Small restaurants and canteens want stir-fried dishes that come out the same whoever is on shift. They need an automatic drum stir-fry cooking station. The cook sets heat and time and loads the food, and the machine keeps it moving over strong heat. The food is then emptied into a serving container at the station, and the drum is rinsed where it stands before the next order. One cook works it in a hot, greasy, wet kitchen all through service. The site has electricity, cold water and a drain, but no gas.

| Need | Target or limit |
|---|---|
| Yearly volume | 400 |
| Batch | 3.5 kg, about 5 litres |
| Heating power | 5 kW |
| Supply | 230 V single phase, 32 A socket; 5.2 kW in all |
| Cooking surface | 250 °C, within 4 min from cold |
| Drum speed | adjustable, 15 to 40 rpm |
| Floor space, with hose and cord | 750 x 1,150 mm |
| Height in any position | 1,700 mm at most |
| Work surface above floor | 700 to 950 mm |
| Mass | 100 kg at most |
| Serving container to fill | 325 x 265 x 100 mm |
| Effort to empty a full drum, if by hand | 80 N at most |
| Push on the emptying control while it is locked | 200 N |
| Torque on a jammed drum without damage | 13.5 N m |
| Drum lifted out for washing | 10 kg at most |
| Drum stops turning | heat off within 1 s |
| Outer skin, away from the mouth | 75 °C at most |
| Water and waste | G1/2 at 4 bar; 40 mm waste pipe |

# The design

**How far the mouth must look up**

I start with the batch, because it sets the drum and the drum sets everything round it. A drum 340 mm inside and 321 mm deep is easy to reach into. With its mouth 15° up it holds only about 2 litres below the lip. At 30° it holds about 6, so a 5 litre batch cooks at 30°, and 15° is kept for loading.

If the whole batch hangs at the wall, it asks for 3.5 x 9.81 x 0.17 = 5.8 N m. At 30° the food would stick to the wall from √(8.5 / 0.17) = 7.1 rad/s, or 67 rpm. I want to stay well below that. An 80 W motor at 2,800 rpm gives 0.27 N m. Through a 60:1 worm that passes on 55 % this becomes 9 N m at 47 rpm, with a current limit at 12 N m. One folded blade, 30 mm high, lifts the food.

An in-line gearmotor would stand out behind the gear and lengthen the head. The worm lets the motor lie across, inside a head 410 mm wide and 480 mm long.

The drum could hang from its rear shaft alone. Drum and food, about 10.5 kg, act some 200 mm ahead of the front bearing. With 60 mm between the bearings, the front one would see about 450 N, which a 6005 carries easily. But the heating gap at the far end would then depend on shaft and base staying stiff. Two 6203 rollers, 40° each side of the bottom, support the mouth. Their pins are eccentric and are turned up to the drum at assembly.

**Heat into a turning wall**

Resistance rods round the drum would heat themselves and the jacket first, and would go on heating after switch-off. Induction heats the wall itself, so I choose a 5 kW generator and a saddle coil under the drum. That decides the material: magnetic stainless 430, 2 mm thick, lined with PTFE. The drum shell weighs about 6.5 kg. To reach 250 °C it takes 6.5 x 460 x 230 = 690 kJ, or about 150 s if 4.5 kW arrives.

The coil lies 11 mm from the wall. A mica tube runs between them and carries spilled sauce and rinse water past the coil, to drain behind it. A glass mat and fan-swept air keep the hood cooler. A second fan blows on the coil, whose rise I estimate at 75 K, still to be tested.

Heat on a standing drum would burn the lining. A monitor counts the motor's pulses and blocks the generator within half a second below 6 rpm. A broken wire does the same.

**Tipping over the basin**

A motor could tip the head, but the chin swings only about 25 mm above the worktop, and a powered trap there would need guarding. A cook also pours better by hand. So the head turns on two stub shafts, with a lever on the right.

The pivot stands 309 mm above the worktop, because the chin's swing radius is 283 mm. At 15° down the lip is near the middle of the basin, over a container on the rack. About 40° down should clear the last food. At 45° down the lip is still over the basin for rinsing. The lever locks at 30° up, 15° up, 15° down and 45° down.

The tilting parts weigh about 29 kg, with their centre behind and above the axis. I estimate a backward moment of 10.8 N m at the cooking angle, which is 72 N at the middle of the grip, 0.15 m out, before friction. A torsion spring round the left boss takes about 70 % of it. With 5 mm wire, 72 mm mean diameter and 3.67 turns, its rate is 190,000 x 5⁴ / (64 x 72 x 3.67) = 7,000 N mm/rad, or 0.12 N m per degree. A full batch near the lip pulls the other way, with about 7 N m left over. The lock must be lifted with a hand on the lever, and if that hand slips the head swings forward. This stays open: the tilt axis needs a damper or brake, which isn't in the model yet.

The lock is a 6 mm rod inside the lever, dropping into a fixed ring. A 200 N push at the ball, 240 mm out, gives 48 N m; with the food's 7 that is 55 N m. At 35 mm radius the rod feels 1.57 kN, about 5.6 mm from where the hub supports it: 1,570 x 5.6 / 21.2 = 415 MPa. Stainless 304 would bend. Tempered 420 yields from roughly 500 MPa. With hot food behind the lock that margin is too thin, so the bar is ordered tempered to yield at 650 MPa or more, and turns more slowly. The lever tube, 16 x 2 mm, sees 200 x 210 / 275 = 153 MPa at the hub, which 304 stands. The rod's force and the push act the same way, so the right pivot shaft has to take about 1.8 kN, and its bush 1.9 kN because the load overhangs.

**What 400 a year allows**

The cabinet is a welded frame of 30 mm tube with laser-cut, folded 304 panels, so a change costs a file and no tool. Bosses, shafts and ring are turned from 303. The drum is spun from a round blank. Moulds and drawing tools are reserved for shapes that folding can't give: the drawn basin, the rubber grip, the moulded cable cover and the PPS coil former.

**Wires and water past a moving head**

The supply current is 5,200 / 230 = 22.6 A, so live and neutral are 4 mm². Generator and switchgear stand behind a welded partition, away from the drain. Five cables reach the head through the left pivot shaft, bored to 24 mm, and run down a welded rib into the cabinet. They lie untwisted at mid-tilt, so each way costs them only about 40°. Water passes a ball valve and a check valve to a union in the backsplash, then a hose to the spray gun.

**Building and reaching it**

The cabinet is welded first and fitted with basin, water and legs. The head is built on its own: cradle and shafts, skins and jacket, bearings and gear, coil, rollers, drum. The spring goes on at its angle of rest, then the uprights slide over the shafts. The whole head is lowered onto the worktop and held by eight M6 screws from below. Electrics go in from behind. For service, the back panel, rear cover and vent panel unscrew, and the fascia comes off at one plug. One nut inside the drum frees it for washing.

**Check against the brief**

- Batch: met, about 6 litres below the lip at 30°; splashing to be tested.
- Heating and supply: 5 kW generator; current met, 22.6 A of 32. With the 24 V supply, 5,000 + 230 x 0.8 = 5,184 W leaves only 16 W of the 5.2 kW, so the generator's input must be measured before release.
- Warm-up: about 150 s by calculation; to be tested.
- Speed: top met at 47 rpm against 40; steady running at 15 rpm to be tested.
- Floor space: met, about 650 x 1,040 mm with hose and plug, within 750 x 1,150. The hose hangs 47 mm outside the worktop.
- Height: met, 1,514 mm of 1,700 with the head tipped down.
- Work surface: met, 820 mm, between 700 and 950.
- Mass: I allowed 75 kg, but the pieces add up to about 84, under the limit of 100; to be weighed.
- Container: met; it stands on the rack with 36 mm under the lip at 45° down. There the lip is only 6 mm inside its rear edge, so the food should be out by 40°. Finger room at its ends is only 16 mm. On a rack 22 mm high the rim would lie 3 mm below the worktop, which risks burns, so the rack is 47 mm high and the rim rises 22 mm above the worktop. The chin swings lower over the container's rear edge, 110 mm ahead of the pivot: 309 - √(283² - 110²) - 22 = 26 mm. That is barely a finger's room. Pushed back to the basin's wall, 94 mm ahead of the pivot, the container leaves only 309 - √(283² - 94²) - 22 = 20 mm, which can crush a finger. The rack must be held in place and get a stop that keeps the container in the middle, or the pivot must rise.
- Effort: about 65 N with friction, most uncertain where the spring rubs on its boss; to be tested.
- Push of 200 N: the lock holds by calculation, with the lever tube as the weakest piece, at 153 MPa against about 205. On the cabinet the push makes 200 x 1.37 = 274 N m, and with the weight midway between the legs 84 x 9.81 x 0.376 = 310 N m holds it. Free-standing, that would be too close, so the legs have flanged feet, each bolted to the floor with two M6 anchors. Even if the weight held nothing, a foot would pull with only 274 / 0.752 / 2 = 182 N. The bolts make cleaning behind harder; the feet must be unbolted before the cabinet is drawn out for service at the back.
- Jam at 13.5 N m: shaft and gear key stay below 50 MPa. So do the two flats that turn the drum, 10.5 mm wide and 20 mm long in the hub: 6 x 13,500 / (20 x 10.5²) = 37 MPa at their edges. The bought gearbox is to be tested.
- Drum for washing: met, about 7 kg of 10 with hub and blade.
- Heat cut-off: half a second by the monitor's setting; to be tested. It counts the motor's turns, so a drum that the shaft doesn't take along would go unseen. A key pressed into the shaft could work out and be lost at washing, so the shaft turns the hub by two flats, 17 mm apart; they cost more to cut. If the flats don't meet, the drum stands about 22 mm out and its nut can't reach the thread. Left like that it could still be heated standing, so a sensor on the drum itself must be added.
- Skin: estimated near 65 °C; to be tested.
- Water and waste: sizes met, G1/2 and a 40 mm spigot; tightness at 4 bar to be tested.
- Volume: the processes suit 400 a year; the drawn basin and moulded pieces carry tools that this volume uses lightly.
- Hot, greasy, wet kitchen: not shown; spray and grease at the open fan slots, and heat round the electrics, must be tested.
- Same dish on every shift: seven heat steps and a timer set it; cooking trials must prove it.

At the front stop, 49° down, the lip is only 9 mm inside the basin's rear edge, so rinsing belongs at the 45° lock.

design.py (build123d, millimetres) builds the pieces and their assembly, and ends with product, the parts list, where each made piece names the folder of its shop programs. Its other words: bodies: what moves as one, the first standing still; joins: how the copies of a body hold; joints: a tree, each at 0 in the pose drawn; stops: copies that meet at the end of a range; loops: pins that close a linkage; couples: gears, screws, belts and cables; springs: their two ends; cables: drawn only; order: each copy with the way it comes from, and how far; show: about six seconds of the product at work; along: threaded on before the wire is fixed; yearly: how many are made in a year; spec: the ratings, loads, sizes and flows of such a product; drives: what moves each axis; tools: tool points with their payload; unit: two parts of one bought reducer or screw. Part 1 of 5:

FILE: design.py
"""Drum stir-fry cooking station: 5 kW induction, motor-driven drum, head tilted by hand."""
import math

from build123d import *


# ---- Cabinet. x runs to the right, y back from the door's face, z up from the floor.
WIDTH = 600
TOP_Z, TOP_T = 820, 1.2  # worktop
NOSE_Y, BACK_Y = -45, 905
SKIRT, NOSE_R, NOSE_LIP = 65, 15, 12
SPLASH_H, SPLASH_D, SPLASH_LIP = 88, 85, 15
PANEL_T, THIN_T = 1, 0.8
SIDE_TOP, SIDE_T, SIDE_FLANGES = 770, 0.8, (30, 10)  # front and rear flange
TUBE, TUBE_WALL, TUBE_R = 30, 1, 2  # welded frame
FRAME_X, FRAME_FRONT, FRAME_BACK, FRAME_Z = 296, 23, 859, 150  # the worktop's skirts clear the side panels by 2 a side
FRAME_TOP = TOP_Z - TOP_T
POST_X, POST_L = FRAME_X - TUBE / 2, FRAME_TOP - FRAME_Z
POST_YS = (FRAME_FRONT + TUBE / 2, FRAME_BACK - TUBE / 2)
FRAME_Y = (FRAME_FRONT + FRAME_BACK) / 2
CROSS_L, SIDE_L = 2 * (FRAME_X - TUBE), FRAME_BACK - FRAME_FRONT - 2 * TUBE
FLOOR_Z, FLOOR_LAP, FLOOR_PLAY = FRAME_Z + TUBE, 24, 2.5
BEAM_W, BEAM_H, BEAM_T, BEAM_WINDOW = 186, 28, 1.5, (300, 130)  # channel under the uprights
LEG_D, LEG_X, LEG_INSET, LEG_FOOT = 63, 253, 42, 34
LEG_FLANGE, LEG_ANCHORS = (90, 4), (7, 76)  # the feet are bolted to the floor: flange and its thickness, holes and their pitch
LEG_PLATE, LEG_PLATE_T, WELD_COLLAR = 80, 3, (14.8, 1.2)  # the hole takes the collar of a weld nut DIN 929 M12
LEG_H = FRAME_Z - LEG_PLATE_T
BACK_W, BACK_ZS = 586, (-137, 315)  # back panel, from the middle of the posts
BACK_Z = FRAME_Z + POST_L / 2
BACK_SCREW_ZS, BACK_NOTCH = (-110, 55, 220), (27, 72)
PLINTH_W, PLINTH_ZS, PLINTH_LIP, PLINTH_FAN = 566, (158, 345), 20, (-135, 283)  # the fixed part of the back, with cord gland and fan
BACK_VENT, BACK_VENT_PITCH, BACK_VENT_GRID, BACK_VENT_Z = (70, 7), (84, 16), (5, 6), 190
PARTITION_Y, PARTITION_TOP, PARTITION_LIP = 372, 787, 20  # it parts the electrics from the cupboard and the drain
SOCKET_AT, SOCKET = (215, 640), (36, 22, 18)  # the fascia's connector in it
SADDLES, SADDLE_HOLE, SADDLE_STAND = [(-250, 560, 0), (60, 560, 90), (160, 450, 0)], 6.4, 28  # cable saddles on it: x, z, turn

# Basin and drain
BASIN_Y, BASIN_T = 197, 1
BASIN_FLANGE, BASIN_FLANGE_R, BASIN_RIM, BASIN_RIM_W = (424, 380), 18, 3, 6
BASIN_MOUTH, BASIN_CORNER = (358, 306), 45
BASIN_DEPTH, BASIN_DRAFT, BASIN_FLOOR_R, BASIN_EDGE_R = 125, 3, 25, 6  # depth
DRAIN_D, DRAIN_WALL, DRAIN_L, DRAIN_HOSE_D, DRAIN_END = 40, 1.5, 45, 46, 120  # DN40 waste
RACK, RACK_H = (280, 220), 47  # it lifts the container's rim above the worktop, clear for the fingers
RACK_SLOT, RACK_PITCH, RACK_GRID = (56, 6), (64, 14), (4, 13)

# Fascia: its outer face as (y, z), from under the nose to the lintel
FASCIA_W, TRIM_LAP = 591, 15  # face and trim rail meet in a seam, flange on flange
FASCIA_LINE = [(-38, 753.5), (-3, 709), (-35, 588), (-21, 550), (50, 550)]
FASCIA_SCREW_X, FASCIA_LOW_X = 286.5, 200
LINTEL_Z = FASCIA_LINE[-1][1] + 2 * PANEL_T + TUBE / 2
BRACKET_W, BRACKET_T, BRACKET_LEG = 16, 3, 30
HEAT_X, STOP_X, START_X, KEYPAD_X = -216, -131, -63, 135
DIAL_T, HEAT_DIAL_D, SPEED_DIAL_D = 1.5, 68, 50
HEAT_STEP, HEAT_LEVELS, SPEED_TURN, SPEED_TICKS = 30, 7, 300, 11
TICK_L, TICK_W, TICK_DEPTH = 2.5, 0.4, 0.3
HEAT_KNOB_D, HEAT_SKIRT_D, HEAT_KNOB_H = 42, 50, 24
SPEED_KNOB_D, SPEED_KNOB_H = 44, 21
KNOB_GAP, KNOB_RECESS, KNOB_BORE, KNOB_SCREW_Z = 0.5, (20, 6), (6.1, 18), 12
POINTER, POINTER_R, DIMPLE, KNOB_THREAD_R = (7, 1.5, 0.5), 15, (4, 0.3), 12
KEYPAD, KEYPAD_T, FOIL_T, FOIL_MARGIN = (118, 70), 0.5, 0.15, 2
KEY_XS, KEY_D, KEY_CAP_D, LAMP_D = (-40, -20, 0, 20), 11, 5, 4.2
KEYS = [(x, -1.5) for x in KEY_XS[1:3]] + [(x, -26) for x in KEY_XS]
LAMPS = [(x, -13.5) for x in KEY_XS]
DISPLAY_AT, WINDOW = (-10, 17), (29, 15)
SOUND_SLOT, SOUND_PITCH, SOUND_AT = (30, 6), 36, (KEYPAD_X + 38, -10)  # under the buzzer, in the trim rail's underside; they drain it too
BOARD, BOARD_T, BOARD_GAP, BOARD_PLUG = (130, 80), 1.6, 8, (45, 0)  # timer board
BOARD_HOLES = [(x, y) for x in (-55, 55) for y in (-31, 31)] + [(-30, -3), (10, -3)]

# Door
DOOR_W, DOOR_Z, DOOR_H, DOOR_D, DOOR_OPEN = 593, 154, 389, 18, 95
HINGE_X, HINGE_Y, HINGE_T, HINGE_R, HINGE_ROOT, HINGE_PIN = -288, 9, 4, 7.5, 28, 6  # pivot pins
HINGE_HOLE, DOOR_PLAY, STIFFENER_H = HINGE_PIN - 0.03, 0.5, 21
STAY_PINS = [(-140, HINGE_Y), (-75, POST_YS[0])]  # the stay turns on the door and slides under the lintel
STAY_W, STAY_T, STAY_PLAY, STAY_BLOCK, SHOULDER = 16, 2, 0.4, (40, 14, 6), (7, 3)  # shoulder of a screw DIN 923 M5
STAY_SHUT = Vector(STAY_PINS[1]) - Vector(STAY_PINS[0])
STAY_OPEN = (Vector(STAY_PINS[1]) - Vector(HINGE_X, HINGE_Y) - Vector(polar(STAY_PINS[0][0] - HINGE_X, -DOOR_OPEN))).length
PULL_AT, PULL, PULL_T, PULL_SLOT, PULL_CUP = (256, 411), (33, 87), 1.5, (15, 58), (28, 72, 13)
CATCH_X, CATCH_Y, CATCH_PITCH, STRIKE = 225, 22, 35, (40, 14, 12)  # strike: face, height, foot

# Electrics
RAIL_L, RAIL_W, RAIL_H, RAIL_FOOT = 510, 50, 40, 15
UNIT_X, UNIT_Y, UNIT_SCREWS = 135, 615, (170, 340)  # generator on the left, box on the right
UNIT_Z = FLOOR_Z + THIN_T + RAIL_H
GENERATOR = (230, 300, 125)
BOX, BOX_LIP = (235, 380, 90), 15
LID_SCREWS = (219, 300)
BOX_IN, BOX_OUTS, BOX_SIDES, BOX_CABLE_Z = 38, (-22, 25, 70), (-35, 12), 45  # grommets in its rear, front and left wall
CORD_AT = (UNIT_X + BOX_IN, UNIT_Z + BOX_CABLE_Z)
BREAKER_X, BREAKER_RAIL_L, BREAKER_SCREWS, BREAKER_WINDOW = -78, 64, 52, (39, 48)  # on the box's front wall, with its nose through the partition
DIN_Y, DIN_L, DIN_SCREWS = 90, 200, 186
FUSE_X, MONITOR_X, CONTACTOR_X, RELAY_X, TERMINALS_X = -89, -66, -26, 5, 52
SUPPLY_AT, SUPPLY_HOLES = (-52, -80), (77, 117)
DRIVER_AT, DRIVER_HOLES = (55, -70), (54, 49)
BOX_EARTH = (92, 140)
FAN, FAN_T, FAN_HOLES = 92, 25, 82.5
GUARD_D, GUARD_SLOT, GUARD_PITCH, GUARD_T = 88, 6, 9, 0.6

# Water. Threads are G1/2 to ISO 228. Those from the inlet valve to the union are made up with a thread sealant for drinking water; the hose's nuts have flat washers.
G_HALF, G_PITCH = 20.955, 1.814
UNION_X, UNION_Z, RISER_Y = -245, 866, 880
UNION_FLANGE, UNION_THREAD, UNION_RELIEF, UNION_BORE, UNION_TAIL = (36, 3), 12, (18, 4), 12, 49
RISER_L, CHECK_L, ELBOW_LEG, PIPE_GRIP = 150, 50, 23, 11
PIPE_BRACKET_Z, PIPE_BRACKET_T, PIPE_BRACKET_R, PIPE_BRACKET_HOLE = 733, 3, 15, 22
GUN_AT, GUN_YAW, GUN_RAKE, GUN_HANDLE = (-276, 498, 980), -14, 14, 88
HOLDER_W, HOLDER_T, HOLDER_LEG, HOLDER_HOLE = 42, 3, 30, 21

# ---- Uprights and tilt axis
PIVOT_Y, PIVOT_Z, TILT = 440, 1129, 15  # as drawn the mouth looks up by TILT
TILT_RANGE, LOCK_ANGLES = (-17, 64), (-15, 0, 30, 60)  # it locks to cook, load, serve and rinse; from the third to the stop the lip is over the basin
UPRIGHT_X, UPRIGHT_T, UPRIGHT_R, UPRIGHT_HOLE = 231, 5, 42, 40  # x of the inner face
FOOT_W, FOOT_L, FOOT_T = 77, 158, 6
FOOT_X, FOOT_Y = UPRIGHT_X + UPRIGHT_T - FOOT_W / 2, PIVOT_Y - UPRIGHT_R + FOOT_L / 2
FOOT_SCREW_XS, FOOT_SCREW_PITCH, FOOT_SCREW_HOLE = (172, 212), 132, 8  # the screws come from below, and their ends stand out of the feet
UPRIGHT_H = PIVOT_Z - TOP_Z - FOOT_T
RIB_W, RIB_D, RIB_FRONT, RIB_TOP, RIB_T, RIB_STRIP_T = 56, 18, -18, -48, 2, 1.5  # box rib, which is the cable duct, welded tight all round
RIB_TOE, RIB_TOE_H, RIB_HEEL_H, RIB_R = 62, RIB_STRIP_T, 7, 20
CABLE_SLOT, CABLE_SLOT_Z, CABLE_DROP = (22, 36, 7), -73, 20.5
COVER_W, COVER_D, COVER_WALL, COVER_R, COVER_DRAFT = 56, 27, 2, 4, 1.5  # cable cover
COVER_SCREW_ZS, COVER_WELL, COVER_BOSS_H = (26, -105), 10, 3
COVER_L, COVER_Z = COVER_SCREW_ZS[0] - COVER_SCREW_ZS[1] + 28, sum(COVER_SCREW_ZS) / 2
GASKET_W, GASKET_T, GASKET_GAP = 4, 2, 1.4  # the foam is squeezed by 30 %
BOSS_D, BOSS_L, BOSS_PCD, BOSS_THREAD, SINK_D, BOSS_PILOT = 64, 16, 56, 9, 9.2, (UPRIGHT_HOLE - 0.3, 4)
LEFT_BUSH, RIGHT_BUSH = (30, 34, 16, 42, 2), (20, 23, 16.5, 30, 1.5)  # flanged bushes to ISO 3547: bore, outside, length, flange, its thickness
JOURNAL_FIT, BUSH_PLAY, BUSH_PRESS, END_PLAY = 0.02, 0.07, 0.04, 0.2  # the right pivot locates the head between shoulder and hub; the left one slides
BEARING = (25, 47, 12)  # 6005
SEAT, HOUSING = 0.01, BEARING[1] + 0.02  # its seats are k5 and H7
CIRCLIP_GROOVE, HUB_GROOVE, CIRCLIP_T = (23.9, 1.3), (19, 1.3), 1.2  # DIN 471 for shafts of 25 and 20
STUB_FLANGE, STUB_PCD, STUB_HOLE, STUB_BORE, STUB_END, STUB_NECK = (64, 6), 46, 6.4, 24, 3.3, 26
FOOT_BORE = 18  # cable hole in a foot
# The head's centre of mass lies behind and above the tilt axis. A torsion spring round the left boss carries most of its moment
BALANCE_D, BALANCE_WIRE, BALANCE_PITCH, BALANCE_TURN, BALANCE_FREE = 72, 5, 5.2, 1320, 48  # at that tilt it is at rest, and the head goes over centre; beyond, it holds back
BALANCE_LEG, BALANCE_BEND, BALANCE_TANG = 40, 7.5, 8
BALANCE_SLOT, BALANCE_SLOT_AT = (13, 5.4), BALANCE_LEG - 3  # each tang slides along its leg while the coil settles on the boss
ARBOR_L, ARBOR_RECESS = 24, LEFT_BUSH[3] + 1  # the left boss is the spring's arbor and reaches under every turn; its bush lies flush
ARBOR_SEAT = ARBOR_L - LEFT_BUSH[4]
RING_D, RING_BORE, RING_L, RING_BAND, RING_PCD, RING_COVER_T = 82, 64, 28, 4, 73, 2
RING_SCREW_ANGLES, RING_HOLE = (125, 225, 305), 4.3
RING_DOWEL, RING_DOWEL_ANGLES, RING_DOWEL_DEPTH = (4, 10), (100, 280), 7  # two dowels take the lock's torque
RING_DOWEL_HOLE, RING_DOWEL_SEAT = RING_DOWEL[0] - 0.02, RING_DOWEL[0] + 0.1  # they are pressed into the upright, and slip into the ring
RING_PLUG = (30, 34, 3)  # domed plug in the cover: hole, head, height
LEVER_X, LEVER_D, LEVER_WALL, LEVER_TOP = 249, 16, 2, 216
THRUST_WASHER = (RIGHT_BUSH[0] + 0.3, 32, 1)
HUB_X = UPRIGHT_X + BOSS_PILOT[1] + THRUST_WASHER[2]
HUB_D, HUB_NOSE, HUB_L, HUB_SOCKET = 59, (31, 1), 24, 12
HUB_KEY, HUB_KEY_X = (6, 6, 20, 3.5, 2.8), 248  # DIN 6885: width, height, length, depth in shaft and in hub
ROD_D, ROD_TIP, ROD_THREAD, LOCK_LIFT = 6, -39, 14, 9
ROD_GUIDE, ROD_HOLE, ROD_PASS = 6.2, 6.5, 7  # the rod is guided in the hub's far wall, locks in the ring, and clears the shaft
CAP_AF, CAP_HEAD, CAP_THREAD, CAP_RELIEF, CAP_NOSE = 15, 8, (14, 1.5, 17), (11.7, 3), (8, 21)
SPRING_D, SPRING_WIRE, SPRING_COILS, SPRING_FREE = 10.6, 1, 7, 40
SPRING_L = CAP_NOSE[1] + LOCK_LIFT
CLIP_Z = LEVER_TOP - CAP_THREAD[2] - SPRING_L  # top face of the rod's E-clip
BALL_D, BALL_Z = 32, LEVER_TOP + CAP_HEAD + 3
ROD_TOP = BALL_Z + 8
GRIP_D, GRIP_L, GRIP_RIM, GRIP_HEAD, GRIP_BORE, GRIP_YAW = 29, 131, (33, 4), (32, 18), 15.2, -128
BEAK_L, BEAK_W, BEAK_T = 44, 18, 10

# ---- Head. Its frame has the origin where the drum's axis leaves the front plate: y runs back along that axis, z up.
PIVOT_D, PIVOT_V = 212, -90
HEAD_X, HEAD_L, HOOD_R, SHOULDER_V = 205, 480, 187, -4
FRONT_T, SKIN_T, SKIN_FLANGE, MOUTH_D = 1.5, 1.2, 22, 352
CREASE_V, CHIN, CHIN_LIP = -255, (24, -302), 15
HEEL, REAR_V = (395, -289), -200
HOOD_HALF = 90 - math.degrees(math.asin(SHOULDER_V / HOOD_R))
HOOD_RIB_W, HOOD_SCREW_ANGLES = 20, (35, 90, 145)
COVER_SCREW_X = 192
REAR_SCREW_VS, VENT_SCREW_AT = (-30, -175), (35, 190, 345)
VENT_SLOT, VENT_PITCH, VENT_GRID = (8, 100), (17, 110), (20, 3)
HEAD_FAN_V = 106
SPEED_AT = (160, -228)
CRADLE_T, CRADLE_R, CRADLE_D, CHEEK_L, CRADLE_LIP = 3, 4, 387, 216, 28
CRADLE_VS, CRADLE_CROWN = (-134, -50, 66), 70
CRADLE_X = HEAD_X - SKIN_T
STRIP_AT, STRIP_HOLES, COIL_TERMINAL_AT, COIL_TERMINAL_HOLES, EARTH_AT = (20, -106), 106, (-145, -104), 60, (-85, -95)  # behind the web, under the rear cover
CLIP_X, CLIP_D, CLIP_REACH, CLIP_RING = -151, 368, 17, 20  # the cables' first hold in the head, under the cradle's lip
STUB_X = CRADLE_X - CRADLE_T - STUB_FLANGE[1]  # inner face of a pivot shaft's flange

# Drum and its shaft
DRUM_D, DRUM_T, DRUM_L, DRUM_BASE_R, RIM_D, RIM_R = 340, 2, 323, 50, 370, 12  # depth and wall
DRUM_BACK = 275
BLADE_H, BLADE_FOOT, BLADE_ZS, BLADE_ANGLE = 30, 18, (56, 296), 200
DRUM_HUB_SPIGOT, DRUM_HUB_FLANGE, DRUM_HUB_BOSS, DRUM_HUB_BORE = 32, (78, 5), (40, 30), 20
DRUM_HOLE, SLINGER_D, WASHER_T = DRUM_HUB_SPIGOT + 0.2, 60, 1
COLLAR_Y = DRUM_BACK + DRUM_HUB_BOSS[1] + 2 * WASHER_T
COLLAR, SHAFT_NOSE, SHAFT_THREAD, SHAFT_RELIEF, SLIP = (30, 15), 31, (10, 1.5, 14), (7.6, 3), 0.03
NOSE_CONE, HUB_MOUTH = (13, 5), 2.5  # cone and chamfer lift the drum off its skids as it is pushed home
BEARING_SPAN, SHAFT_TAIL = 60, (15, 52)
O_RING, NUT_STEP, NUT_FLANGE, NUT_BODY, NUT_HEX, NUT_TAP = (36, 2.5), 2, (44, 5), (21.5, 23), (19, 11), 13.5  # the drum's nut squeezes its O-ring by 20 %
DRUM_FLATS, DRUM_FLATS_END = 17, -3  # two flats on the shaft's nose turn the hub; they end short of the mica washer
GEAR_KEY, GEAR_KEY_Z = (5, 5, 25, 3, 2.3), 120
CLIP_AT = COLLAR[1] + BEARING_SPAN + BEARING[2]
SHAFT_STEP = CLIP_AT + 4
BLOCK_Y, BLOCK_D, BLOCK_FLANGE, BLOCK_WAIST, GEAR_PCD = 311, 62, (118, 12), 40, 104
BLOCK_L = CRADLE_D + BLOCK_FLANGE[1] - BLOCK_Y
BLOCK_SEATS = (COLLAR_Y + COLLAR[1] + BEARING[2] - BLOCK_Y, COLLAR_Y + COLLAR[1] + BEARING_SPAN - BLOCK_Y)
GEAR_FACE, GEAR_MID, WORM_DROP, GEAR_RATIO, MOTOR_D, MOTOR_END = 90, 37, 30, 60, 63, -176
ROLLER, ROLLER_ANGLE, ROLLER_STAND = (17, 40, 12), 40, 10  # 6203
ROLLER_PRESS, ROLLER_THROW = 0.04, 1  # with the drum in place, the eccentric pins turn the rollers up against its wall
ROLLER_R = DRUM_D / 2 + DRUM_T + ROLLER[1] / 2 - ROLLER_PRESS
ROLLER_SPACER_D, ROLLER_PIN_Z, ROLLER_HEAD, ROLLER_FLATS, ROLLER_HOLE = 22, 4, (21, 4), 19, 6.4

# Jacket round the drum: a mica tube on four bars, which also are the drum's skids. It keeps the heat in, and leads what runs in at the mouth past the coil.
JACKET_R, JACKET_T, JACKET_END, MAT_T, MAT_HALF = 177, 1.5, 284, 3, 125
JACKET_L, JACKET_Y = JACKET_END - FRONT_T, (JACKET_END + FRONT_T) / 2
SKID, SKID_R, SKID_ANGLES = (10, 3), JACKET_R - 0.1, (-140, -50, 50, 140)
WALL_R, WALL_HOLE, WALL_DRAIN_V, WALL_EAR_VS, WALL_EAR, DRIVER_HOLE = 179, SLINGER_D + 6, -173, (-40, -15), 15, 12

# Induction coil
COIL_GAP, COIL_T, COIL_L, COIL_ANGLE, COIL_Y, COIL_WINDOW = 11, 6, 216, 38, 144, (96, 64)
COIL_R = DRUM_D / 2 + DRUM_T + COIL_GAP
FORMER_T, FORMER_L, FORMER_V, FORMER_X, FORMER_SCREWS = 3, 228, -140, 157, (292, 170)
FORMER_R = COIL_R + COIL_T
FORMER_SLOT, FORMER_SLOT_XS, FORMER_SLOT_Y, SHORT_SLOT_L = (30, 92), (26.5, 77), 54, 40  # between its ribs the winding lies open to the fan
SENSOR_D, SENSOR_HOLE, SENSOR_Y, SENSOR_ANGLE, SENSOR_GAP = 12, 12.5, -72, -24, 22  # it looks between the front turns, where no food cools the wall, and well off the bottom line
SIGHT_TUBE, SIGHT_R = (9, 12, 6), 175.2  # it stands proud in the jacket, so that liquid runs round it
PROBE_Y, PROBE_ANGLES = 78, (8, -8)  # thermistor and cut-out, bedded on the winding
SHROUD_X, SHROUD_V, SHROUD_L = 133, -238, 200
FERRITE, FERRITE_ANGLES, FERRITE_YS = (15, 70, 5), (-32, -16, 0, 16, 32), (-72, 72)
COIL_RAIL_T, COIL_RAIL_X, COIL_RAIL_LEG = 1.5, 135, 20

# Self-clinching nuts, hardened for stainless sheet: shank, body diameter, body height
CLINCH = {3: (4.2, 6.3, 1.5), 4: (5.4, 7.9, 2), 5: (6.4, 8.7, 2), 6: (8.7, 11, 4)}
RIVET_NUT_HOLE, GROMMET_HOLE = 6, 30

LOW = (Align.CENTER, Align.CENTER, Align.MIN)
HIGH = (Align.CENTER, Align.CENTER, Align.MAX)
UP, DOWN, LEFT, RIGHT, FORE, AFT = (0, 0, 1), (0, 0, -1), (-1, 0, 0), (1, 0, 0), (0, -1, 0), (0, 1, 0)


# ---- Sketch and placing helpers
def four(size):
    """The corners of a rectangle about the origin, anticlockwise."""
    return [(a * size[0] / 2, b * size[1] / 2) for a, b in ((-1, -1), (1, -1), (1, 1), (-1, 1))]


def circle_of(pcd, start=45):
    return [polar(pcd / 2, start + 90 * k) for k in range(4)]


def facing(at, way, x_dir=None):
    """A place whose z points along way."""
    return Location(Plane(at, x_dir or (AFT if abs(Vector(way).X) > 0.9 else RIGHT), way))


def beside(points, gaps, closed=False):
    """The line that runs to the left of points, gaps[k] from the k-th stretch."""
    p = [Vector(q) for q in points]
    ways = [(b - a).normalized() for a, b in zip(p, p[1:] + p[:closed])]
    lefts = [Vector(-w.Y, w.X) * g for w, g in zip(ways, gaps)]
    line = []
    for k, q in enumerate(p):
        i, j = (k - 1, k) if closed or 0 < k < len(ways) else (min(k, len(ways) - 1),) * 2
        turn = ways[i].cross(ways[j]).Z
        line.append(q + lefts[i] + ways[i] * ((lefts[j] - lefts[i]).cross(ways[j]).Z / turn if abs(turn) > 1e-9 else 0))
    return [(q.X, q.Y) for q in line]


def folded(points, t, radii=None):
    """Section of a folded sheet: one face follows points and the metal lies to their left; inside radii are t unless given."""
    other = beside(points, [t] * len(points))
    with BuildSketch() as section:
        Polygon(*points, *other[::-1], align=None)
        for k, r in enumerate(radii or [t] * (len(points) - 2), 1):
            a, b, c = (Vector(q) for q in points[k - 1:k + 2])
            inner, outer = (other, points) if (b - a).cross(c - b).Z > 0 else (points, other)
            fillet(section.vertices().sort_by_distance((*inner[k], 0))[0], r)
            fillet(section.vertices().sort_by_distance((*outer[k], 0))[0], r + t)
    return section.sketch


def flange(t, r, leg):
    """Section of a square flange from where its bend begins."""
    with BuildSketch() as section:
        with Locations((0, r + t)):
            Circle(r + t)
            Circle(r, mode=Mode.SUBTRACT)
        Rectangle(r + t, r + t, align=Align.MIN, mode=Mode.INTERSECT)
        Polygon((r, r + t), (r + t, r + t), (r + t, leg), (r, leg), align=None)
    return section.sketch


def tray(plane, corners, t, legs, r=None, short=None):
    """Feature: a sheet with its outer face on plane and a flange of legs[k] on the edge from corner k; short[k] holds that flange back from its ends."""
    r = r or t
    base = beside(corners, [r + t if leg else 0 for leg in legs], closed=True)
    extrude(plane * Face(Wire.make_polygon(base)), t, dir=plane.z_dir)
    for k, leg in enumerate(legs):
        if leg:
            a, b = (plane.from_local_coords(q) for q in (base[k], base[(k + 1) % len(base)]))
            along, (start, end) = (b - a).normalized(), (short or {}).get(k, (0, 0))
            extrude(Plane(b - along * end, along.cross(plane.z_dir), -along) * flange(t, r, leg), (b - a).length - start - end, dir=-along)


def half_section(*corners):
    """Half section of a turned piece about z, from corners (diameter, z) or (diameter, z, chamfer)."""
    p, line = [Vector(c[0] / 2, 0, c[1]) for c in corners], []
    for k, c in enumerate(corners):
        line += [p[k] + (p[n % len(p)] - p[k]).normalized() * c[2] for n in (k - 1, k + 1)] if len(c) > 2 else [p[k]]
    return Face(Wire.make_polygon(line))


def punch(plane, depth, *groups):
    """Feature: round holes through plane, each group a diameter and its places."""
    with BuildSketch() as holes:
        for d, places in groups:
            with Locations(*places):
                Circle(d / 2)
    extrude(plane * holes.sketch, depth, both=True, mode=Mode.SUBTRACT)


def blind(place, d, depth, tip=118):
    """Feature: a drilled hole from place down its -z, with the drill's point."""
    point = [(0, -depth - d / 2 / math.tan(math.radians(tip / 2)))]
    revolve(place * half_section((0, 1), (d, 1), (d, -depth), *point), Axis(Plane(place).origin, Plane(place).z_dir), mode=Mode.SUBTRACT)


def tapped(place, d, pitch, depth):
    """Feature: a blind thread, drilled three pitches deeper."""
    blind(place, d - pitch, depth + 3 * pitch)
    blind(place, d, depth, tip=180)


def keyway(key, shaft_d, z):
    """Feature: the seat of a key on the +x side of a shaft along z."""
    with BuildSketch() as slot:
        SlotOverall(key[2], key[0], rotation=90)
    extrude(Plane((shaft_d / 2 - key[3], 0, z), AFT, RIGHT) * slot.sketch, key[1], mode=Mode.SUBTRACT)


def fan_guard():
    """Slots over a fan, too narrow for a finger."""
    with BuildSketch() as guard:
        for k in range(-4, 5):
            with Locations((0, k * GUARD_PITCH)):
                SlotOverall(2 * round(math.sqrt((GUARD_D / 2) ** 2 - (k * GUARD_PITCH) ** 2)), GUARD_SLOT)
        with Locations(*four((FAN_HOLES, FAN_HOLES))):
            Circle(4.5 / 2)
    return guard.sketch


def facet(a, b, at=0.5):
    """A place on the outer face from a to b (y, z), looking out to the right of that way."""
    a, b = Vector(0, *a), Vector(0, *b)
    return facing(a + (b - a) * at, (b - a).normalized().cross(Vector(RIGHT)))


# ---- Frames of the sub-assemblies
PIVOT = Pos(0, PIVOT_Y, PIVOT_Z)
HEAD = PIVOT * Rot(-TILT, 0, 0) * Pos(0, -PIVOT_D, -PIVOT_V)
BAND, FACE = facet(*FASCIA_LINE[:2]), facet(*FASCIA_LINE[1:3])
PAD = FACE * Pos(KEYPAD_X, 0, 0)
UNDER = facet(CHIN, HEEL, 0) * Rot(0, 0, 180)  # in the head: z looks down, y back from the chin
UNDER_L = math.dist(CHIN, HEEL)
SLANT = facet(HEEL, (HEAD_L, REAR_V))
FRONT, REAR = facing((0, 0, 0), FORE), facing((0, HEAD_L, 0), FORE)  # in the head: z looks forward, y up
WEB = facing((0, CRADLE_D, 0), FORE)
VENT_SCREWS = [(s * COVER_SCREW_X, y) for s in (-1, 1) for y in VENT_SCREW_AT]
SIDE_SCREWS = [(s * COVER_SCREW_X, v) for s in (-1, 1) for v in REAR_SCREW_VS]
HOOD_SCREWS = [polar(HOOD_R - PANEL_T - HOOD_RIB_W / 2, a) for a in HOOD_SCREW_ANGLES]
ROLLERS = [polar(ROLLER_R, -90 + s * ROLLER_ANGLE) for s in (-1, 1)]
ROLLER_SEATS = [Pos(x, y) * Rot(0, 0, s * ROLLER_ANGLE) for s, (x, y) in zip((-1, 1), ROLLERS)]  # x runs along the drum's wall
RING_SCREWS = [polar(RING_PCD / 2, 90 + a) for a in RING_SCREW_ANGLES]
RING_DOWELS = [polar(RING_PCD / 2, 90 + a) for a in RING_DOWEL_ANGLES]
UPRIGHT_SLOT = Pos(BALANCE_SLOT_AT, -BALANCE_D / 2)  # for the spring's two ends, from the tilt axis
HEAD_SLOT = Pos(PIVOT_D, PIVOT_V) * Rot(0, 0, TILT - BALANCE_TURN) * Pos(-BALANCE_SLOT_AT, -BALANCE_D / 2)
SENSOR = Pos(0, SENSOR_Y, 0) * Rot(0, SENSOR_ANGLE, 0)  # in the coil: z points to the drum's axis
FOOT_SCREWS = [(s * x, FOOT_Y + y * FOOT_SCREW_PITCH / 2) for s in (-1, 1) for x in FOOT_SCREW_XS for y in (-1, 1)]
DUCT_X = UPRIGHT_X - (RIB_D - RIB_STRIP_T) / 2
BACK_SCREWS = [(s * POST_X, z) for s in (-1, 1) for z in BACK_SCREW_ZS]
RIB_LINE = [(0, RIB_TOP), (-RIB_D, RIB_TOP), (-RIB_D, RIB_HEEL_H - UPRIGHT_H), (-RIB_TOE, RIB_TOE_H - UPRIGHT_H)]


# ---- Cabinet
def frame_tube(length, holes=(), d=RIVET_NUT_HOLE):
    """Square tube along z about the origin, with holes through its +y wall."""
    with BuildPart() as tube:
        with BuildSketch():
            RectangleRounded(TUBE, TUBE, TUBE_R)
            RectangleRounded(TUBE - 2 * TUBE_WALL, TUBE - 2 * TUBE_WALL, TUBE_R - TUBE_WALL, mode=Mode.SUBTRACT)
        extrude(amount=length / 2, both=True)
        if holes:
            punch(Plane.XZ.offset(-TUBE / 2), 2 * TUBE_WALL, (d, holes))
    return tube.part


POST_HOLES = [(0, z) for z in BACK_SCREW_ZS]
LINTEL_HOLES = [(0, x) for x in (-FASCIA_LOW_X, STAY_PINS[1][0], FASCIA_LOW_X)]
CATCH_SCREWS = [(CATCH_X + s * CATCH_PITCH / 2, CATCH_Y + 7.5) for s in (-1, 1)]
SILL_HOLES, SILL_PILOT = [(y - POST_YS[0], x) for x, y in CATCH_SCREWS], 2.2


def make_front_post():
    return frame_tube(POST_L)


def make_rear_post():
    return frame_tube(POST_L, POST_HOLES)


def make_side_rail():
    return frame_tube(SIDE_L)


def make_cross_rail():
    return frame_tube(CROSS_L)


def make_lintel():
    return frame_tube(CROSS_L, LINTEL_HOLES)


def make_sill():
    return frame_tube(CROSS_L, SILL_HOLES, SILL_PILOT)


def make_foot_beam():
    with BuildPart() as beam:
        tray(Plane(origin=(0, 0, 0), x_dir=RIGHT, z_dir=DOWN), four((CROSS_L, BEAM_W)), BEAM_T, [BEAM_H, 0, BEAM_H, 0])
        punch(Plane.XY, BEAM_T, (FOOT_SCREW_HOLE, [(x, y - FOOT_Y) for x, y in FOOT_SCREWS]), (CABLE_DROP, [(-DUCT_X, PIVOT_Y - FOOT_Y)]))
        with BuildSketch():
            RectangleRounded(*BEAM_WINDOW, 20)
        extrude(amount=-BEAM_T, mode=Mode.SUBTRACT)
    return beam.part


def make_leg_plate():
    with BuildPart() as plate:
        with BuildSketch():
            RectangleRounded(LEG_PLATE, LEG_PLATE, 5)
            Circle(WELD_COLLAR[0] / 2, mode=Mode.SUBTRACT)
        extrude(amount=LEG_PLATE_T)
    return plate.part


def make_floor():
    with BuildPart() as floor:
        with BuildSketch():
            Rectangle(CROSS_L - 2 * FLOOR_PLAY, SIDE_L + 2 * FLOOR_LAP)
            Rectangle(CROSS_L + 2 * FLOOR_LAP, SIDE_L - 2 * FLOOR_PLAY)
        extrude(amount=THIN_T)
        punch(Plane.XY, THIN_T, (DRAIN_HOSE_D + 1, [(0, BASIN_Y - FRAME_Y)]))
        with BuildSketch():  # the sill stays bare under the door catch
            with Locations((CATCH_X, -SIDE_L / 2 - FLOOR_LAP)):
                Rectangle(50, 20)
        extrude(amount=THIN_T, mode=Mode.SUBTRACT)
    return floor.part


def make_side_panel():
    """Drawn for the left side; turned over about y it is the right one."""
    with BuildPart() as panel:
        size = (FRAME_BACK - FRAME_FRONT + 2 * SIDE_T, SIDE_TOP - FRAME_Z)
        tray(Plane.YZ, four(size), SIDE_T, [0, SIDE_FLANGES[1], 0, SIDE_FLANGES[0]])
    return panel.part


def make_back_panel():
    """It carries nothing, and comes off for service."""
    low, top = BACK_ZS
    with BuildPart() as panel:
        with BuildSketch():
            with Locations((0, (low + top) / 2)):
                RectangleRounded(BACK_W, top - low, 3)
            with Locations((-BACK_W / 2, top)):  # the pipe's bracket passes here, over the post
                RectangleRounded(2 * BACK_NOTCH[0], 2 * BACK_NOTCH[1], 2, mode=Mode.SUBTRACT)
            with Locations((0, BACK_VENT_Z)):
                with GridLocations(*BACK_VENT_PITCH, *BACK_VENT_GRID):
                    SlotOverall(*BACK_VENT, mode=Mode.SUBTRACT)
        extrude(amount=THIN_T)
        punch(Plane.XY, THIN_T, (4.5, BACK_SCREWS))
    return panel.part


def make_back_plinth():
    """It laps on the rear posts and the lower rail; its top flange lies between the posts. y is the height above the floor."""
    (low, top), x = PLINTH_ZS, PLINTH_W / 2
    short = x - CROSS_L / 2 + FLOOR_PLAY
    with BuildPart() as plinth:
        tray(Plane.XY, [(-x, low), (x, low), (x, top), (-x, top)], TOP_T, [0, 0, PLINTH_LIP, 0], short={2: (short, short)})
        extrude(Pos(*PLINTH_FAN) * fan_guard(), TOP_T, mode=Mode.SUBTRACT)
        punch(Plane.XY, TOP_T, (25.2, [CORD_AT]))
    return plinth.part


def make_partition():
    """Its face to the door is y = 0, and z is the height above the floor."""
    low = FLOOR_Z + THIN_T
    with BuildPart() as partition:
        tray(Plane((0, 0, (low + PARTITION_TOP) / 2), RIGHT, AFT), four((2 * FRAME_X, PARTITION_TOP - low)), THIN_T, [PARTITION_LIP] * 4)
        with BuildSketch(Plane.XZ):
            with Locations((UNIT_X + BREAKER_X, UNIT_Z + BOX_CABLE_Z)):
                RectangleRounded(*BREAKER_WINDOW, 1)
            with Locations(SOCKET_AT):
                Rectangle(SOCKET[0] + 0.2, SOCKET[1] + 0.2)
        extrude(amount=-THIN_T, mode=Mode.SUBTRACT)
        punch(Plane.XZ, THIN_T, (SADDLE_HOLE, [(x, z) for x, z, _ in SADDLES]))
    return partition.part


def make_worktop():
    half, bend, nose_end = WIDTH / 2, 2 * TOP_T, NOSE_Y + NOSE_R
    with BuildPart() as top:
        line = [(BACK_Y, -SKIRT), (BACK_Y, 0), (NOSE_Y, 0), (NOSE_Y, -SKIRT), (NOSE_Y + NOSE_LIP, -SKIRT)]
        extrude(Plane.YZ * folded(line, TOP_T, [TOP_T, NOSE_R - TOP_T, TOP_T]), half - TOP_T - 0.2, both=True)
        with Locations((half - bend + 5, nose_end, 0), (bend - half - 5, nose_end, 0)):
            Box(10, BACK_Y - NOSE_Y, 3 * SKIRT, align=(Align.CENTER, Align.MIN, Align.CENTER), mode=Mode.SUBTRACT)
        for s in (-1, 1):  # skirts; their front ends close the nose
            start, end = nose_end + 1.5, BACK_Y - bend
            extrude(Plane((s * (half - bend), start, 0), (s, 0, 0), (0, s, 0)) * flange(TOP_T, TOP_T, SKIRT), end - start, dir=AFT)
            with BuildSketch(Plane.YZ.offset(s * half)):
                with Locations((nose_end, -NOSE_R)):
                    Circle(NOSE_R)
                Polygon((NOSE_Y, -SKIRT), (start, -SKIRT), (start, -NOSE_R), (NOSE_Y, -NOSE_R), align=None)
                Polygon((NOSE_Y, -SKIRT), (BACK_Y, -SKIRT), (BACK_Y, -bend - TOP_T), (NOSE_Y, -bend - TOP_T), align=None, mode=Mode.INTERSECT)
            extrude(amount=-s * TOP_T)
        with BuildSketch():
            with Locations((0, BASIN_Y)):
                RectangleRounded(BASIN_MOUTH[0] + 10, BASIN_MOUTH[1] + 10, BASIN_CORNER + 5)
        extrude(amount=-TOP_T, mode=Mode.SUBTRACT)
        punch(Plane.XY, TOP_T, (FOOT_SCREW_HOLE, FOOT_SCREWS), (CABLE_DROP, [(-DUCT_X, PIVOT_Y)]), (26, [(UNION_X, RISER_Y)]))
    return top.part


def make_backsplash():
    """It is open at the back, where elbow and riser are screwed in and tested."""
    with BuildPart() as splash:
        tray(Plane(origin=(0, 0, SPLASH_H), x_dir=RIGHT, z_dir=DOWN), four((WIDTH, SPLASH_D)), TOP_T, [SPLASH_LIP] + [SPLASH_H] * 3)
        punch(Plane.XZ.offset(SPLASH_D / 2), 2 * TOP_T, (21.2, [(UNION_X, UNION_Z - TOP_Z)]))
    return splash.part


def basin_body(under):
    """All that lies below the basin's upper face (under = 0) or its lower face (under = its thickness)."""
    top, w, l = BASIN_RIM - under, *BASIN_FLANGE
    with BuildPart() as body:
        with BuildSketch(Plane.XY.offset(-BASIN_DEPTH - 10)):
            RectangleRounded(w, l, BASIN_FLANGE_R)
        extrude(amount=BASIN_DEPTH + 10 + top)
        chamfer(body.edges().group_by(Axis.Z)[-1], BASIN_RIM - BASIN_T, BASIN_RIM_W)
        with BuildSketch(Plane.XY.offset(top)):
            RectangleRounded(BASIN_MOUTH[0] + 2 * under, BASIN_MOUTH[1] + 2 * under, BASIN_CORNER + under)
        extrude(amount=-BASIN_DEPTH - BASIN_RIM, taper=BASIN_DRAFT, mode=Mode.SUBTRACT)
        flats = body.faces().filter_by(Plane.XY).sort_by(Axis.Z)
        fillet(flats[1].edges(), BASIN_FLOOR_R + under)
        fillet(body.faces().filter_by(Plane.XY).sort_by(Axis.Z)[-1].inner_wires()[0].edges(), BASIN_EDGE_R - under)
    return body.part


def make_basin():
    with BuildPart() as basin:
        add(basin_body(0))
        add(basin_body(BASIN_T), mode=Mode.SUBTRACT)
        punch(Plane.XY.offset(-BASIN_DEPTH), 2 * BASIN_T, (DRAIN_D - 2 * DRAIN_WALL, [(0, 0)]))
    return basin.part


def make_drain_spigot():
    with BuildPart() as spigot:
        Cylinder(DRAIN_D / 2, DRAIN_L, align=HIGH)
        Hole(DRAIN_D / 2 - DRAIN_WALL)
    return spigot.part


def make_basin_rack():
    with BuildPart() as rack:
        tray(Plane(origin=(0, 0, RACK_H), x_dir=RIGHT, z_dir=DOWN), four(RACK), PANEL_T, [RACK_H, 0, RACK_H, 0])
        with BuildSketch(Plane.XY.offset(RACK_H)):
            with GridLocations(*RACK_PITCH, *RACK_GRID):
                SlotOverall(*RACK_SLOT)
        extrude(amount=-PANEL_T, mode=Mode.SUBTRACT)
    return rack.part


TRIM_EDGE = (FASCIA_LINE[2][0] + TRIM_LAP, FASCIA_LINE[2][1])


def make_fascia():
    with BuildPart() as fascia:
        extrude(Plane.YZ * folded([*FASCIA_LINE[:3], TRIM_EDGE], PANEL_T), FASCIA_W / 2, both=True)
        punch(Plane(BAND), 2 * PANEL_T, (4.5, [(s * FASCIA_SCREW_X, 0) for s in (-1, 1)]))
        punch(Plane(FACE), 2 * PANEL_T, (10.2, [(HEAT_X, 0)]), (3.1, [(HEAT_X - 10.5, 0)]), (22.3, [(STOP_X, 0), (START_X, 0)]))
        punch(Plane(PAD), 2 * PANEL_T, (KEY_D, KEYS), (LAMP_D, LAMPS), (CLINCH[3][0], BOARD_HOLES))
        with BuildSketch(Plane(PAD)):
            with Locations(DISPLAY_AT):
                RectangleRounded(*WINDOW, 1.5)
        extrude(amount=-PANEL_T, mode=Mode.SUBTRACT)
    return fascia.part


def make_trim_rail():
    low = FASCIA_LINE[-1][1]
    with BuildPart() as rail:
        extrude(Plane.YZ * folded([TRIM_EDGE, *FASCIA_LINE[2:]], PANEL_T), FASCIA_W / 2, both=True)
        with Locations(*[(s * FRAME_X, FRAME_FRONT - 2, low) for s in (-1, 1)]):  # notches for the posts
            Box(2 * TUBE + 3, 2 * TUBE, 4 * PANEL_T, align=(Align.CENTER, Align.MIN, Align.CENTER), mode=Mode.SUBTRACT)
        with Locations((STAY_PINS[1][0], FRAME_FRONT, low)):  # notch for the stay's block
            Box(STAY_BLOCK[0] + 10, 2 * TUBE, 4 * PANEL_T, align=(Align.CENTER, Align.MIN, Align.CENTER), mode=Mode.SUBTRACT)
        punch(Plane.XY.offset(low), 2 * PANEL_T, (4.5, [(s * FASCIA_LOW_X, POST_YS[0]) for s in (-1, 1)]))
        with BuildSketch(Plane.XY.offset(low)):
            with Locations(SOUND_AT):
                with GridLocations(SOUND_PITCH, 0, 5, 1):
                    SlotOverall(*SOUND_SLOT)
        extrude(amount=PANEL_T, mode=Mode.SUBTRACT)
    return rail.part


def make_fascia_cap():
    back = FRAME_FRONT - 2
    with BuildPart() as cap:
        with BuildSketch() as outline:
            Polygon(*FASCIA_LINE[:4], (back, FASCIA_LINE[3][1]), (back, FASCIA_LINE[0][1]), align=None)
            fillet(outline.vertices().sort_by(Axis.Y)[:-2], 2 * PANEL_T)
        extrude(amount=PANEL_T)
    return cap.part


def make_fascia_bracket():
    """One leg lies on the side panel's front flange, the other behind the fascia's top band."""
    top, crease = (Vector(p) for p in beside(FASCIA_LINE[:2], [PANEL_T]))
    way, y = (crease - top).normalized(), FRAME_FRONT - SIDE_T
    tip, knee = top + way * 16, top + way * ((y - BRACKET_T - top.X) / way.X)
    with BuildPart() as bracket:
        extrude(Plane.YZ * folded([(tip.X, tip.Y), (knee.X, knee.Y), (knee.X, knee.Y - BRACKET_LEG)], BRACKET_T), BRACKET_W / 2, both=True)
        punch(Plane(BAND), 2 * BRACKET_T, (CLINCH[4][0], [(0, 0)]))
    return bracket.part


def tick_radius(d):
    return d / 2 - TICK_L / 2 - 0.5 - (d - SPEED_DIAL_D) / 6


def dial(d, hole, angles):
    with BuildPart() as ring:
        Cylinder(d / 2, DIAL_T, align=LOW)
        Hole(hole / 2)
        with Locations(*[Rot(0, 0, a) * Pos(tick_radius(d), 0, DIAL_T) for a in angles]):
            Box(TICK_L, TICK_W, TICK_DEPTH, align=HIGH, mode=Mode.SUBTRACT)
    return ring.part


HEAT_TICKS = [90 + HEAT_STEP - k * HEAT_STEP for k in range(HEAT_LEVELS + 1)]
SPEED_MARKS = [90 + SPEED_TURN / 2 - k * SPEED_TURN / (SPEED_TICKS - 1) for k in range(SPEED_TICKS)]


def make_heat_dial():
    with BuildPart() as ring:
        add(dial(HEAT_DIAL_D, 10.2, HEAT_TICKS))
        punch(Plane.XY, DIAL_T, (3.1, [(-10.5, 0)]))  # the switch's peg clocks it
    return ring.part


def make_speed_dial():
    return dial(SPEED_DIAL_D, 7.3, SPEED_MARKS)


def knob(outside, d, height):
    """Sits on a 6 mm shaft with a flat; the set screw comes from -y and the pointer looks to +y."""
    (recess_d, recess), (bore, depth) = KNOB_RECESS, KNOB_BORE
    with BuildPart() as part:
        revolve(half_section((0, height), (0, depth), (bore, depth), (bore, recess), (recess_d, recess), (recess_d, 0, 0.3), *outside, (d, height, 1.5)), Axis.Z)
        with Locations(facing((0, 0, KNOB_SCREW_Z), FORE)):
            Cylinder(4 / 2, d, align=LOW, mode=Mode.SUBTRACT)
        blind(facing((0, -d / 2, KNOB_SCREW_Z), FORE), 4.5, d / 2 - KNOB_THREAD_R)
        with BuildSketch(Plane.XY.offset(height)):
            with Locations((0, POINTER_R)):
                SlotOverall(*POINTER[:2], rotation=90)
        extrude(amount=-POINTER[2], mode=Mode.SUBTRACT)
    return part.part


def make_heat_knob():
    return knob([(HEAT_SKIRT_D, 0), (HEAT_SKIRT_D, 4), (HEAT_KNOB_D, 7)], HEAT_KNOB_D, HEAT_KNOB_H)


def make_speed_knob():
    with BuildPart() as part:
        add(knob([(SPEED_KNOB_D, 0)], SPEED_KNOB_D, SPEED_KNOB_H))
        blind(Pos(0, 0, SPEED_KNOB_H), *DIMPLE)
    return part.part


def make_keypad_face():
    """The mask on the foil: its holes lead a finger to the keys."""
    with BuildPart() as face:
        with BuildSketch():
            RectangleRounded(*KEYPAD, 2)
            with Locations(DISPLAY_AT):
                RectangleRounded(*WINDOW, 1.5, mode=Mode.SUBTRACT)
        extrude(amount=KEYPAD_T)
        punch(Plane.XY, KEYPAD_T, (KEY_D, KEYS), (LAMP_D, LAMPS))
    return face.part


def make_keypad_foil():
    """One closed skin on the fascia, over keys, lamps and display; the keys are pressed through it."""
    with BuildPart() as foil:
        with BuildSketch():
            RectangleRounded(*[side + 2 * FOIL_MARGIN for side in KEYPAD], 2 + FOIL_MARGIN)
        extrude(amount=FOIL_T)
    return foil.part


def make_timer_board():
    with BuildPart() as board:
        with BuildSketch():
            Rectangle(*BOARD)
        extrude(amount=BOARD_T)
        punch(Plane.XY, BOARD_T, (3.2, BOARD_HOLES))
    return board.part


def make_door():
    """Its origin is the middle of its face."""
    with BuildPart() as door:
        tray(Plane(origin=(0, 0, 0), x_dir=RIGHT, z_dir=AFT), four((DOOR_W, DOOR_H)), PANEL_T, [DOOR_D] * 4)
        punch(Plane.XY, DOOR_H, (HINGE_PIN + 2, [(HINGE_X, HINGE_Y)]))
        punch(Plane.XY.offset(DOOR_H / 2), 2 * PANEL_T, (5.2, STAY_PINS[:1]))
        with BuildSketch(Plane.XZ):
            with Locations((PULL_AT[0], PULL_AT[1] - DOOR_Z - DOOR_H / 2)):
                RectangleRounded(PULL_SLOT[0] + 6, PULL_SLOT[1] + 6, 4)
        extrude(amount=-PANEL_T, mode=Mode.SUBTRACT)
    return door.part


def make_door_stiffener():
    """It closes the door's top flange to a box. z = 0 is the door's top."""
    with BuildPart() as stiffener:
        extrude(Plane.YZ * folded([(PANEL_T, -STIFFENER_H), (DOOR_D, -STIFFENER_H), (DOOR_D, -PANEL_T)], PANEL_T), DOOR_W / 2 - 3, both=True)
    return stiffener.part


def make_pull_plate():
    with BuildPart() as plate:
        with BuildSketch():
            RectangleRounded(*PULL, 1.5)
            RectangleRounded(*PULL_SLOT, 6, mode=Mode.SUBTRACT)
        extrude(amount=PULL_T)
    return plate.part


def make_pull_cup():
    with BuildPart() as cup:
        tray(Plane.XY, four(PULL_CUP[:2]), PANEL_T, [PULL_CUP[2]] * 4)
    return cup.part


def make_door_strike():
    (w, h, foot), deep = STRIKE, CATCH_Y - PANEL_T
    with BuildPart() as strike:
        line = [(-w / 2 - foot, 0), (PANEL_T - w / 2, 0), (PANEL_T - w / 2, deep - PANEL_T), (w / 2 - PANEL_T, deep - PANEL_T), (w / 2 - PANEL_T, 0), (w / 2 + foot, 0)]
        extrude(folded(line, PANEL_T), h / 2, both=True)
    return strike.part


def make_hinge_plate():
    """The pin's hole is the origin; the root spans the post."""
    back = FRAME_FRONT - SIDE_T - HINGE_Y
    with BuildPart() as plate:
        with BuildSketch():
            Circle(HINGE_R)
            Polygon((-HINGE_R, 0), polar(HINGE_R, -45), (HINGE_ROOT - HINGE_R, back - 3), (HINGE_ROOT - HINGE_R, back), (-HINGE_R, back), align=None)
        extrude(amount=HINGE_T)
        Hole(HINGE_HOLE / 2)
    return plate.part

def make_door_stay():
    """Its eye is the origin. The far end of its slot stops the door."""
    width, near, far = SHOULDER[0] + STAY_PLAY, STAY_SHUT.length - 5, STAY_OPEN - STAY_PLAY / 2
    with BuildPart() as stay:
        with BuildSketch():
            SlotCenterPoint((far / 2, 0), (far, 0), STAY_W)
            SlotCenterPoint(((near + far) / 2, 0), (far, 0), width, mode=Mode.SUBTRACT)
            Circle(width / 2, mode=Mode.SUBTRACT)
        extrude(amount=STAY_T)
    return stay.part


def make_stay_block():
    with BuildPart() as block:
        with BuildSketch():
            RectangleRounded(*STAY_BLOCK[:2], 3)
        extrude(amount=STAY_BLOCK[2])
        Hole(5 / 2)
    return block.part


RAIL_NUT_XS = [s * UNIT_X + k * UNIT_SCREWS[0] / 2 for s in (-1, 1) for k in (-1, 1)]


def make_equipment_rail():
    w, h = RAIL_W / 2 - PANEL_T, RAIL_H - PANEL_T
    with BuildPart() as rail:
        extrude(Plane.YZ * folded([(-RAIL_W / 2 - RAIL_FOOT, 0), (-w, 0), (-w, h), (w, h), (w, 0), (RAIL_W / 2 + RAIL_FOOT, 0)], PANEL_T), RAIL_L / 2, both=True)
        punch(Plane.XY.offset(RAIL_H), PANEL_T, (CLINCH[5][0], [(x, 0) for x in RAIL_NUT_XS]), (5, [(0, 0)]))
    return rail.part


SUPPLY_SCREWS = [(SUPPLY_AT[0] + x, SUPPLY_AT[1] + y) for x, y in four(SUPPLY_HOLES)]
DRIVER_SCREWS = [(DRIVER_AT[0] + x, DRIVER_AT[1] + y) for x, y in four(DRIVER_HOLES)]
DIN_HOLES = [(s * DIN_SCREWS / 2, DIN_Y) for s in (-1, 1)]
BREAKER_HOLES = [(BREAKER_X + s * BREAKER_SCREWS / 2, BOX_CABLE_Z) for s in (-1, 1)]


def make_electrical_box():
    w, l, h = BOX
    with BuildPart() as box:
        line = [(BOX_LIP - w / 2, h), (-w / 2, h), (-w / 2, 0), (w / 2, 0), (w / 2, h), (w / 2 - BOX_LIP, h)]
        extrude(Plane.XZ * folded(line, PANEL_T), l / 2 - 2 * PANEL_T, both=True)
        extrude(Plane.YZ * folded([(-l / 2, h), (-l / 2, 0), (l / 2, 0), (l / 2, h)], PANEL_T), w / 2 - 2 * PANEL_T, both=True)
        punch(Plane.XY, PANEL_T, (5.5, four(UNIT_SCREWS)), (3.4, SUPPLY_SCREWS), (CLINCH[3][0], DRIVER_SCREWS), (CLINCH[4][0], DIN_HOLES), (5, [BOX_EARTH]))
        punch(Plane.XY.offset(h), PANEL_T, (CLINCH[4][0], four(LID_SCREWS)))
        punch(Plane.XZ.offset(l / 2), PANEL_T, (GROMMET_HOLE, [(x, BOX_CABLE_Z) for x in BOX_OUTS]), (CLINCH[4][0], BREAKER_HOLES))
        punch(Plane.YZ.offset(-w / 2), PANEL_T, (GROMMET_HOLE, [(y, BOX_CABLE_Z) for y in BOX_SIDES]))
        punch(Plane.XZ.offset(-l / 2), PANEL_T, (GROMMET_HOLE, [(BOX_IN, BOX_CABLE_Z)]))
    return box.part


def make_box_lid():
    with BuildPart() as lid:
        tray(Plane(origin=(0, 0, THIN_T), x_dir=RIGHT, z_dir=DOWN), four((BOX[0] + 4, BOX[1] + 4)), THIN_T, [12] * 4)
        punch(Plane.XY, THIN_T, (4.5, four(LID_SCREWS)))
    return lid.part


def make_water_union():
    """G1/2 at both ends; its flange is welded to the backsplash."""
    (d, t), (relief_d, relief), tail = UNION_FLANGE, UNION_RELIEF, -UNION_TAIL
    nose = t + relief + UNION_THREAD
    with BuildPart() as union:
        revolve(half_section((UNION_BORE, tail), (G_HALF, tail, 1.2), (G_HALF, tail + UNION_THREAD), (relief_d, tail + UNION_THREAD), (relief_d, tail + UNION_THREAD + relief),
                             (G_HALF, tail + UNION_THREAD + relief), (G_HALF, 0), (d, 0), (d, t, 0.8), (relief_d, t), (relief_d, t + relief), (G_HALF, t + relief),
                             (G_HALF, nose, 1.2), (UNION_BORE, nose)), Axis.Z)
    return union.part


def make_pipe_bracket():
    """The riser's axis is the origin; the root is welded across the left rear post, and steps over the side panel's flange."""
    r, root = PIPE_BRACKET_R, FRAME_BACK - RISER_Y
    left, step, right = (x - FRAME_X - UNION_X for x in (TUBE_R, SIDE_FLANGES[1], TUBE - TUBE_R - 1))
    with BuildPart() as bracket:
        with BuildSketch():
            Circle(r)
            Polygon((left, root + SIDE_T), (step, root + SIDE_T), (step, root), (right, root), (right, -r), (0, -r), polar(r, 110), (left, root + 12), align=None)
        extrude(amount=PIPE_BRACKET_T)
        Hole(PIPE_BRACKET_HOLE / 2)
    return bracket.part


def make_gun_holder():
    """The origin is the middle of the hole that takes the nozzle."""
    wall = -GUN_AT[0] - UPRIGHT_X - UPRIGHT_T
    with BuildPart() as holder:
        extrude(Plane.XZ * folded([(wall, -HOLDER_LEG), (wall, 0), (-HOLDER_W / 2, 0)], HOLDER_T), HOLDER_W / 2, both=True)
        fillet(holder.edges().filter_by(Axis.Z).group_by(Axis.X)[0], 15)
        punch(Plane.XY, HOLDER_T, (HOLDER_HOLE, [(0, 0)]))
    return holder.part


# ---- Uprights. Their sketches have the tilt axis as origin, x running back and y up.
def upright_plate():
    toe = Vector(FOOT_L - UPRIGHT_R, -UPRIGHT_H)
    touch = polar(UPRIGHT_R, math.degrees(math.atan2(toe.Y, toe.X) + math.acos(UPRIGHT_R / toe.length)))
    with BuildSketch() as plate:
        with BuildLine():
            Polyline((-UPRIGHT_R, 0), (-UPRIGHT_R, -UPRIGHT_H), toe, touch)
            ThreePointArc(touch, (0, UPRIGHT_R), (-UPRIGHT_R, 0))
        make_face()
        Circle(UPRIGHT_HOLE / 2, mode=Mode.SUBTRACT)
    return plate.sketch


def make_right_upright():
    with BuildPart() as upright:
        extrude(upright_plate(), UPRIGHT_T)
        with Locations(*[(x, y, UPRIGHT_T) for x, y in circle_of(BOSS_PCD, 0)]):
            CounterSinkHole(4.5 / 2, SINK_D / 2, counter_sink_angle=90)
        punch(Plane.XY, UPRIGHT_T, (4, RING_SCREWS), (RING_DOWEL_HOLE, RING_DOWELS))
    return upright.part


def tang_slot(plane, depth, place, play=0):
    """Feature: a slot through plane for a tang of the balance spring."""
    with BuildSketch() as slot:
        with Locations(place):
            SlotOverall(*[size + play for size in BALANCE_SLOT])
    extrude(plane * slot.sketch, depth, both=True, mode=Mode.SUBTRACT)


def make_left_upright():
    with BuildPart() as upright:
        extrude(upright_plate(), -UPRIGHT_T)
        with Locations(*[facing((x, y, -UPRIGHT_T), DOWN) for x, y in circle_of(BOSS_PCD)]):
            CounterSinkHole(4.5 / 2, SINK_D / 2, counter_sink_angle=90)
        punch(Plane.XY, UPRIGHT_T, (4, [(0, z) for z in COVER_SCREW_ZS]))
        tang_slot(Plane.XY, UPRIGHT_T, UPRIGHT_SLOT)
        with BuildSketch():
            with Locations((0, CABLE_SLOT_Z)):
                RectangleRounded(*CABLE_SLOT)
        extrude(amount=-UPRIGHT_T, mode=Mode.SUBTRACT)
    return upright.part


FOOT_HOLES = [(x - FOOT_X, y - FOOT_Y) for x, y in FOOT_SCREWS if x > 0]


def make_upright_foot():
    """Drawn for the right side; turned over it is the left one."""
    with BuildPart() as foot:
        with BuildSketch():
            Rectangle(FOOT_W, FOOT_L)
            with Locations((DUCT_X - FOOT_X, PIVOT_Y - FOOT_Y)):
                Circle(FOOT_BORE / 2, mode=Mode.SUBTRACT)
        extrude(amount=FOOT_T / 2, both=True)
        punch(Plane.XY, FOOT_T, (6, FOOT_HOLES))
    return foot.part


def make_rib_cheek():
    with BuildPart() as cheek:
        with BuildSketch() as outline:
            Polygon(*RIB_LINE, (-RIB_TOE, -UPRIGHT_H), (0, -UPRIGHT_H), align=None)
            fillet(outline.vertices().sort_by_distance((*RIB_LINE[2], 0))[0], RIB_R)
            fillet(outline.vertices().sort_by_distance((*RIB_LINE[1], 0))[0], 2 * RIB_STRIP_T)
        extrude(amount=RIB_T / 2, both=True)
    return cheek.part


def make_rib_strip():
    with BuildPart() as strip:
        extrude(folded(RIB_LINE, RIB_STRIP_T, [RIB_STRIP_T, RIB_R]), RIB_W / 2 - RIB_T, both=True)
    return strip.part
